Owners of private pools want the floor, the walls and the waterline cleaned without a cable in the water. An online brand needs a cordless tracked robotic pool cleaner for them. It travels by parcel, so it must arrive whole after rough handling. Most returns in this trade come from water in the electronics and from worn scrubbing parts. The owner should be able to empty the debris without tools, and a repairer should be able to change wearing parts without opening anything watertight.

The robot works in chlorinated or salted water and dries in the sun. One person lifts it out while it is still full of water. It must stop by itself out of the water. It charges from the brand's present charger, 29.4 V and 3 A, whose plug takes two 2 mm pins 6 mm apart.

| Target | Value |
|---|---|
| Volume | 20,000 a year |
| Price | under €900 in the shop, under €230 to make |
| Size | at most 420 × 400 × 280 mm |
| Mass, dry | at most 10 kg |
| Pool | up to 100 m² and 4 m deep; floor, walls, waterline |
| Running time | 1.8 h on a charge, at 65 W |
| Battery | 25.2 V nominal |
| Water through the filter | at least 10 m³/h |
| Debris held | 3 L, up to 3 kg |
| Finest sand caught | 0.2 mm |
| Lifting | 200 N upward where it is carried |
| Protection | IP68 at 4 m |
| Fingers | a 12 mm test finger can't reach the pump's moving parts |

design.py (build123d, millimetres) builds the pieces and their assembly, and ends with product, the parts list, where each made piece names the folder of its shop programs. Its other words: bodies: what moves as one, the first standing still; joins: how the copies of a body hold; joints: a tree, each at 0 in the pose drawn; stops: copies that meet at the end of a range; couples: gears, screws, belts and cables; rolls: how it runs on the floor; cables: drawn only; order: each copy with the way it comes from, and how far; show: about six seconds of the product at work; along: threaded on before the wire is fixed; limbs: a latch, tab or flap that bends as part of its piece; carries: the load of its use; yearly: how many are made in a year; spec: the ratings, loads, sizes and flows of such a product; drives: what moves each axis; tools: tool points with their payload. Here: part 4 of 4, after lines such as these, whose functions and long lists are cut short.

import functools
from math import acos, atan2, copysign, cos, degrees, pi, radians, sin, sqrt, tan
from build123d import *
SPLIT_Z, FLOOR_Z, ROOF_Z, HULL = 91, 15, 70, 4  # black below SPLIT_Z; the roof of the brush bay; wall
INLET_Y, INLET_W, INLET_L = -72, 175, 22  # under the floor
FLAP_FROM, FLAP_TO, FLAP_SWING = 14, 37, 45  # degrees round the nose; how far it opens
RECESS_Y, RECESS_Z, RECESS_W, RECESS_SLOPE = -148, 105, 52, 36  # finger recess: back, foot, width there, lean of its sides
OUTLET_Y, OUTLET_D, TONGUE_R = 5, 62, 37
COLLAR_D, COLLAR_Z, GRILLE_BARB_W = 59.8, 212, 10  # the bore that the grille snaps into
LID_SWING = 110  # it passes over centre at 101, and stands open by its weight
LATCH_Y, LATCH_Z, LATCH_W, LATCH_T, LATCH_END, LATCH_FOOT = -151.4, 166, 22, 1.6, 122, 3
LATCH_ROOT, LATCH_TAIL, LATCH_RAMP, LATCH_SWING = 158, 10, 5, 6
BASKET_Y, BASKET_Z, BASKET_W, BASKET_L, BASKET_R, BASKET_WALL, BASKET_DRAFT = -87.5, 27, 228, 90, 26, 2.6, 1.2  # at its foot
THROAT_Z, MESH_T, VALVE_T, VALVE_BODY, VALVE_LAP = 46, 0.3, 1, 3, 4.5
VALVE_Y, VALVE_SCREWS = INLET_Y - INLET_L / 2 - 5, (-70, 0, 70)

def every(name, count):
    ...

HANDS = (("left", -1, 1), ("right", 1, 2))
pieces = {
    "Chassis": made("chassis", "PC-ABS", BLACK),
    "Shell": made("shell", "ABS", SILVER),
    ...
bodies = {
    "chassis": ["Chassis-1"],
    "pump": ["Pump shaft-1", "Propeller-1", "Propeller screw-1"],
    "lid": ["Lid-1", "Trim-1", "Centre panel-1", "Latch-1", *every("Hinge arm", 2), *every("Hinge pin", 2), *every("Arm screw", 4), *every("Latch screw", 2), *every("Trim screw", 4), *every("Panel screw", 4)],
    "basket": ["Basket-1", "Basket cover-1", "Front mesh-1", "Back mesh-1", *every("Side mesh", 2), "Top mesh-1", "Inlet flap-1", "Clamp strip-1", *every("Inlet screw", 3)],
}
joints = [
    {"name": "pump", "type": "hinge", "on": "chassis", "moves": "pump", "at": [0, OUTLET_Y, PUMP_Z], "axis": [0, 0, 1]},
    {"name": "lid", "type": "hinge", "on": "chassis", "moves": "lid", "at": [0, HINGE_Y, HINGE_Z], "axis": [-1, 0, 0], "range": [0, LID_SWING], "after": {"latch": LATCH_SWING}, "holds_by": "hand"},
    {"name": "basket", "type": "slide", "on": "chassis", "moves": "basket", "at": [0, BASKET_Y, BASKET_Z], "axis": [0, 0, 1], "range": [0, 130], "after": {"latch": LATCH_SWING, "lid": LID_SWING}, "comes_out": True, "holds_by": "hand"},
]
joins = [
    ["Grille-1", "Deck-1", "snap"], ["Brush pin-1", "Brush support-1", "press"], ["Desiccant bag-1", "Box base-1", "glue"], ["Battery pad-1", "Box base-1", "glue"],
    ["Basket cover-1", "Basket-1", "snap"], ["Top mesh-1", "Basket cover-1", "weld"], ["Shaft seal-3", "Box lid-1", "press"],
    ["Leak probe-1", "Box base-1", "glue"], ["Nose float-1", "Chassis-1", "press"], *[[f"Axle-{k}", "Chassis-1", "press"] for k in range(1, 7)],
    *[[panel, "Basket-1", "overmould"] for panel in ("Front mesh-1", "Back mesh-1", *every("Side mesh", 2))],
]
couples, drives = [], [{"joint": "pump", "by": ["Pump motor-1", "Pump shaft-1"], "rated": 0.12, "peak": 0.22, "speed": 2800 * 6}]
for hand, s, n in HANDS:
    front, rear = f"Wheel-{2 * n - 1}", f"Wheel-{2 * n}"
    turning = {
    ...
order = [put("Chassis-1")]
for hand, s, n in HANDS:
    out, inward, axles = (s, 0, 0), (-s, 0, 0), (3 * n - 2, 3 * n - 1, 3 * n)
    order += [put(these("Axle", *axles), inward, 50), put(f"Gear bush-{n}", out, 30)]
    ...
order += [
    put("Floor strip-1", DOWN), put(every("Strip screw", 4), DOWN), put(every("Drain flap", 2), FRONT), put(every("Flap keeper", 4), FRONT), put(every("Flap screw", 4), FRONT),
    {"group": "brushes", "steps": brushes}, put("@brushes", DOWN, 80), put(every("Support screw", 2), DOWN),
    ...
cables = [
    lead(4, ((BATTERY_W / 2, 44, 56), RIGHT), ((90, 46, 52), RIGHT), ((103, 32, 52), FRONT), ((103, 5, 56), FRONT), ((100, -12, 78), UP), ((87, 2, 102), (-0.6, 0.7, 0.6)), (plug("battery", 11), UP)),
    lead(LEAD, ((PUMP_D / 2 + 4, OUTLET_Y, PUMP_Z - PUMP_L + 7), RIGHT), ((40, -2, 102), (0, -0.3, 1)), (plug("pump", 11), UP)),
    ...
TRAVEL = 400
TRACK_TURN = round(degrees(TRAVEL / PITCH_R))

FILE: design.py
product = {
    "name": "Cordless tracked pool cleaner",
    "yearly": 20000,
    "pieces": pieces,
    "bodies": bodies,
    "joins": joins,
    "joints": joints,
    "couples": couples,
    "drives": drives,
    "stops": [{"joint": "lid", "at": LID_SWING, "between": [arm, "Deck-1"]} for arm in every("Hinge arm", 2)]
    + [{"joint": f"{hand} flap", "at": FLAP_SWING, "between": [f"Drain flap-{n}", "Chassis-1"]} for hand, s, n in HANDS],
    "limbs": [
        {"name": "latch", "of": "Latch-1", "box": [[LATCH_Y - LATCH_TAIL - 2, LATCH_END - 4, -LATCH_W], [RECESS_Y + 3, LATCH_ROOT, LATCH_W]], "at": [0, LATCH_Y + LATCH_T / 2, LATCH_ROOT], "axis": [-1, 0, 0], "range": [0, LATCH_SWING]},
        {"name": "inlet flap", "of": "Inlet flap-1", "box": [[-INLET_W, 5, -1], [INLET_W, 2 * INLET_L, 2]], "at": [0, VALVE_Y + 5, THROAT_Z + VALVE_T / 2], "axis": [1, 0, 0], "range": [0, 60]},
    ],
    "rolls": {"along": [0, 1, 0], "wheels": []},  # it runs on its tracks: no wheel touches the floor
    "tools": [{"on": "Basket-1", "at": [0, BASKET_Y, BASKET_Z], "payload_kg": 3}],
    "cables": cables,
    "order": order,
    "carries": [{"on": ["Handle-1"], "newtons": 200, "way": [0, 0, 1]}],  # lifted out full of water
    "show": [
        {"move": {"roll": TRAVEL, "left track": TRACK_TURN, "right track": TRACK_TURN, "pump": 1440, "inlet flap": 60}, "seconds": 2.2, "steady": True},
        {"move": {"roll": TRAVEL / 2, "left track": TRACK_TURN / 2, "right track": TRACK_TURN / 2, "pump": 2160}, "seconds": 1.1, "steady": True},
        {"move": {"inlet flap": 0, "left flap": FLAP_SWING, "right flap": FLAP_SWING}, "seconds": 0.5},
        {"move": {"left flap": 0, "right flap": 0, "latch": LATCH_SWING}, "seconds": 0.5},
        {"move": {"lid": LID_SWING}, "seconds": 1},
        {"move": {"basket": 110}, "seconds": 0.9},
    ],
    # The jet presses it to a wall with 5 N: it hangs there with a friction of 0.2, and climbs at half speed with 0.3.
    "spec": {
        "size": [380, 350, 250], "grams": 10000, "volts": 25.2, "watts": 65, "ip": 68, "run_hours": 1.8,
        "loads": [{"joint": "left track", "newton_metres": 3.8}],  # at the bridge's current limit
        "flows": [{"of": "water", "bar": 0.02, "in": [0, INLET_Y, FLOOR_Z + 2], "out": [12, OUTLET_Y, COLLAR_Z], "open": {"inlet flap": 60}}],
    },
}
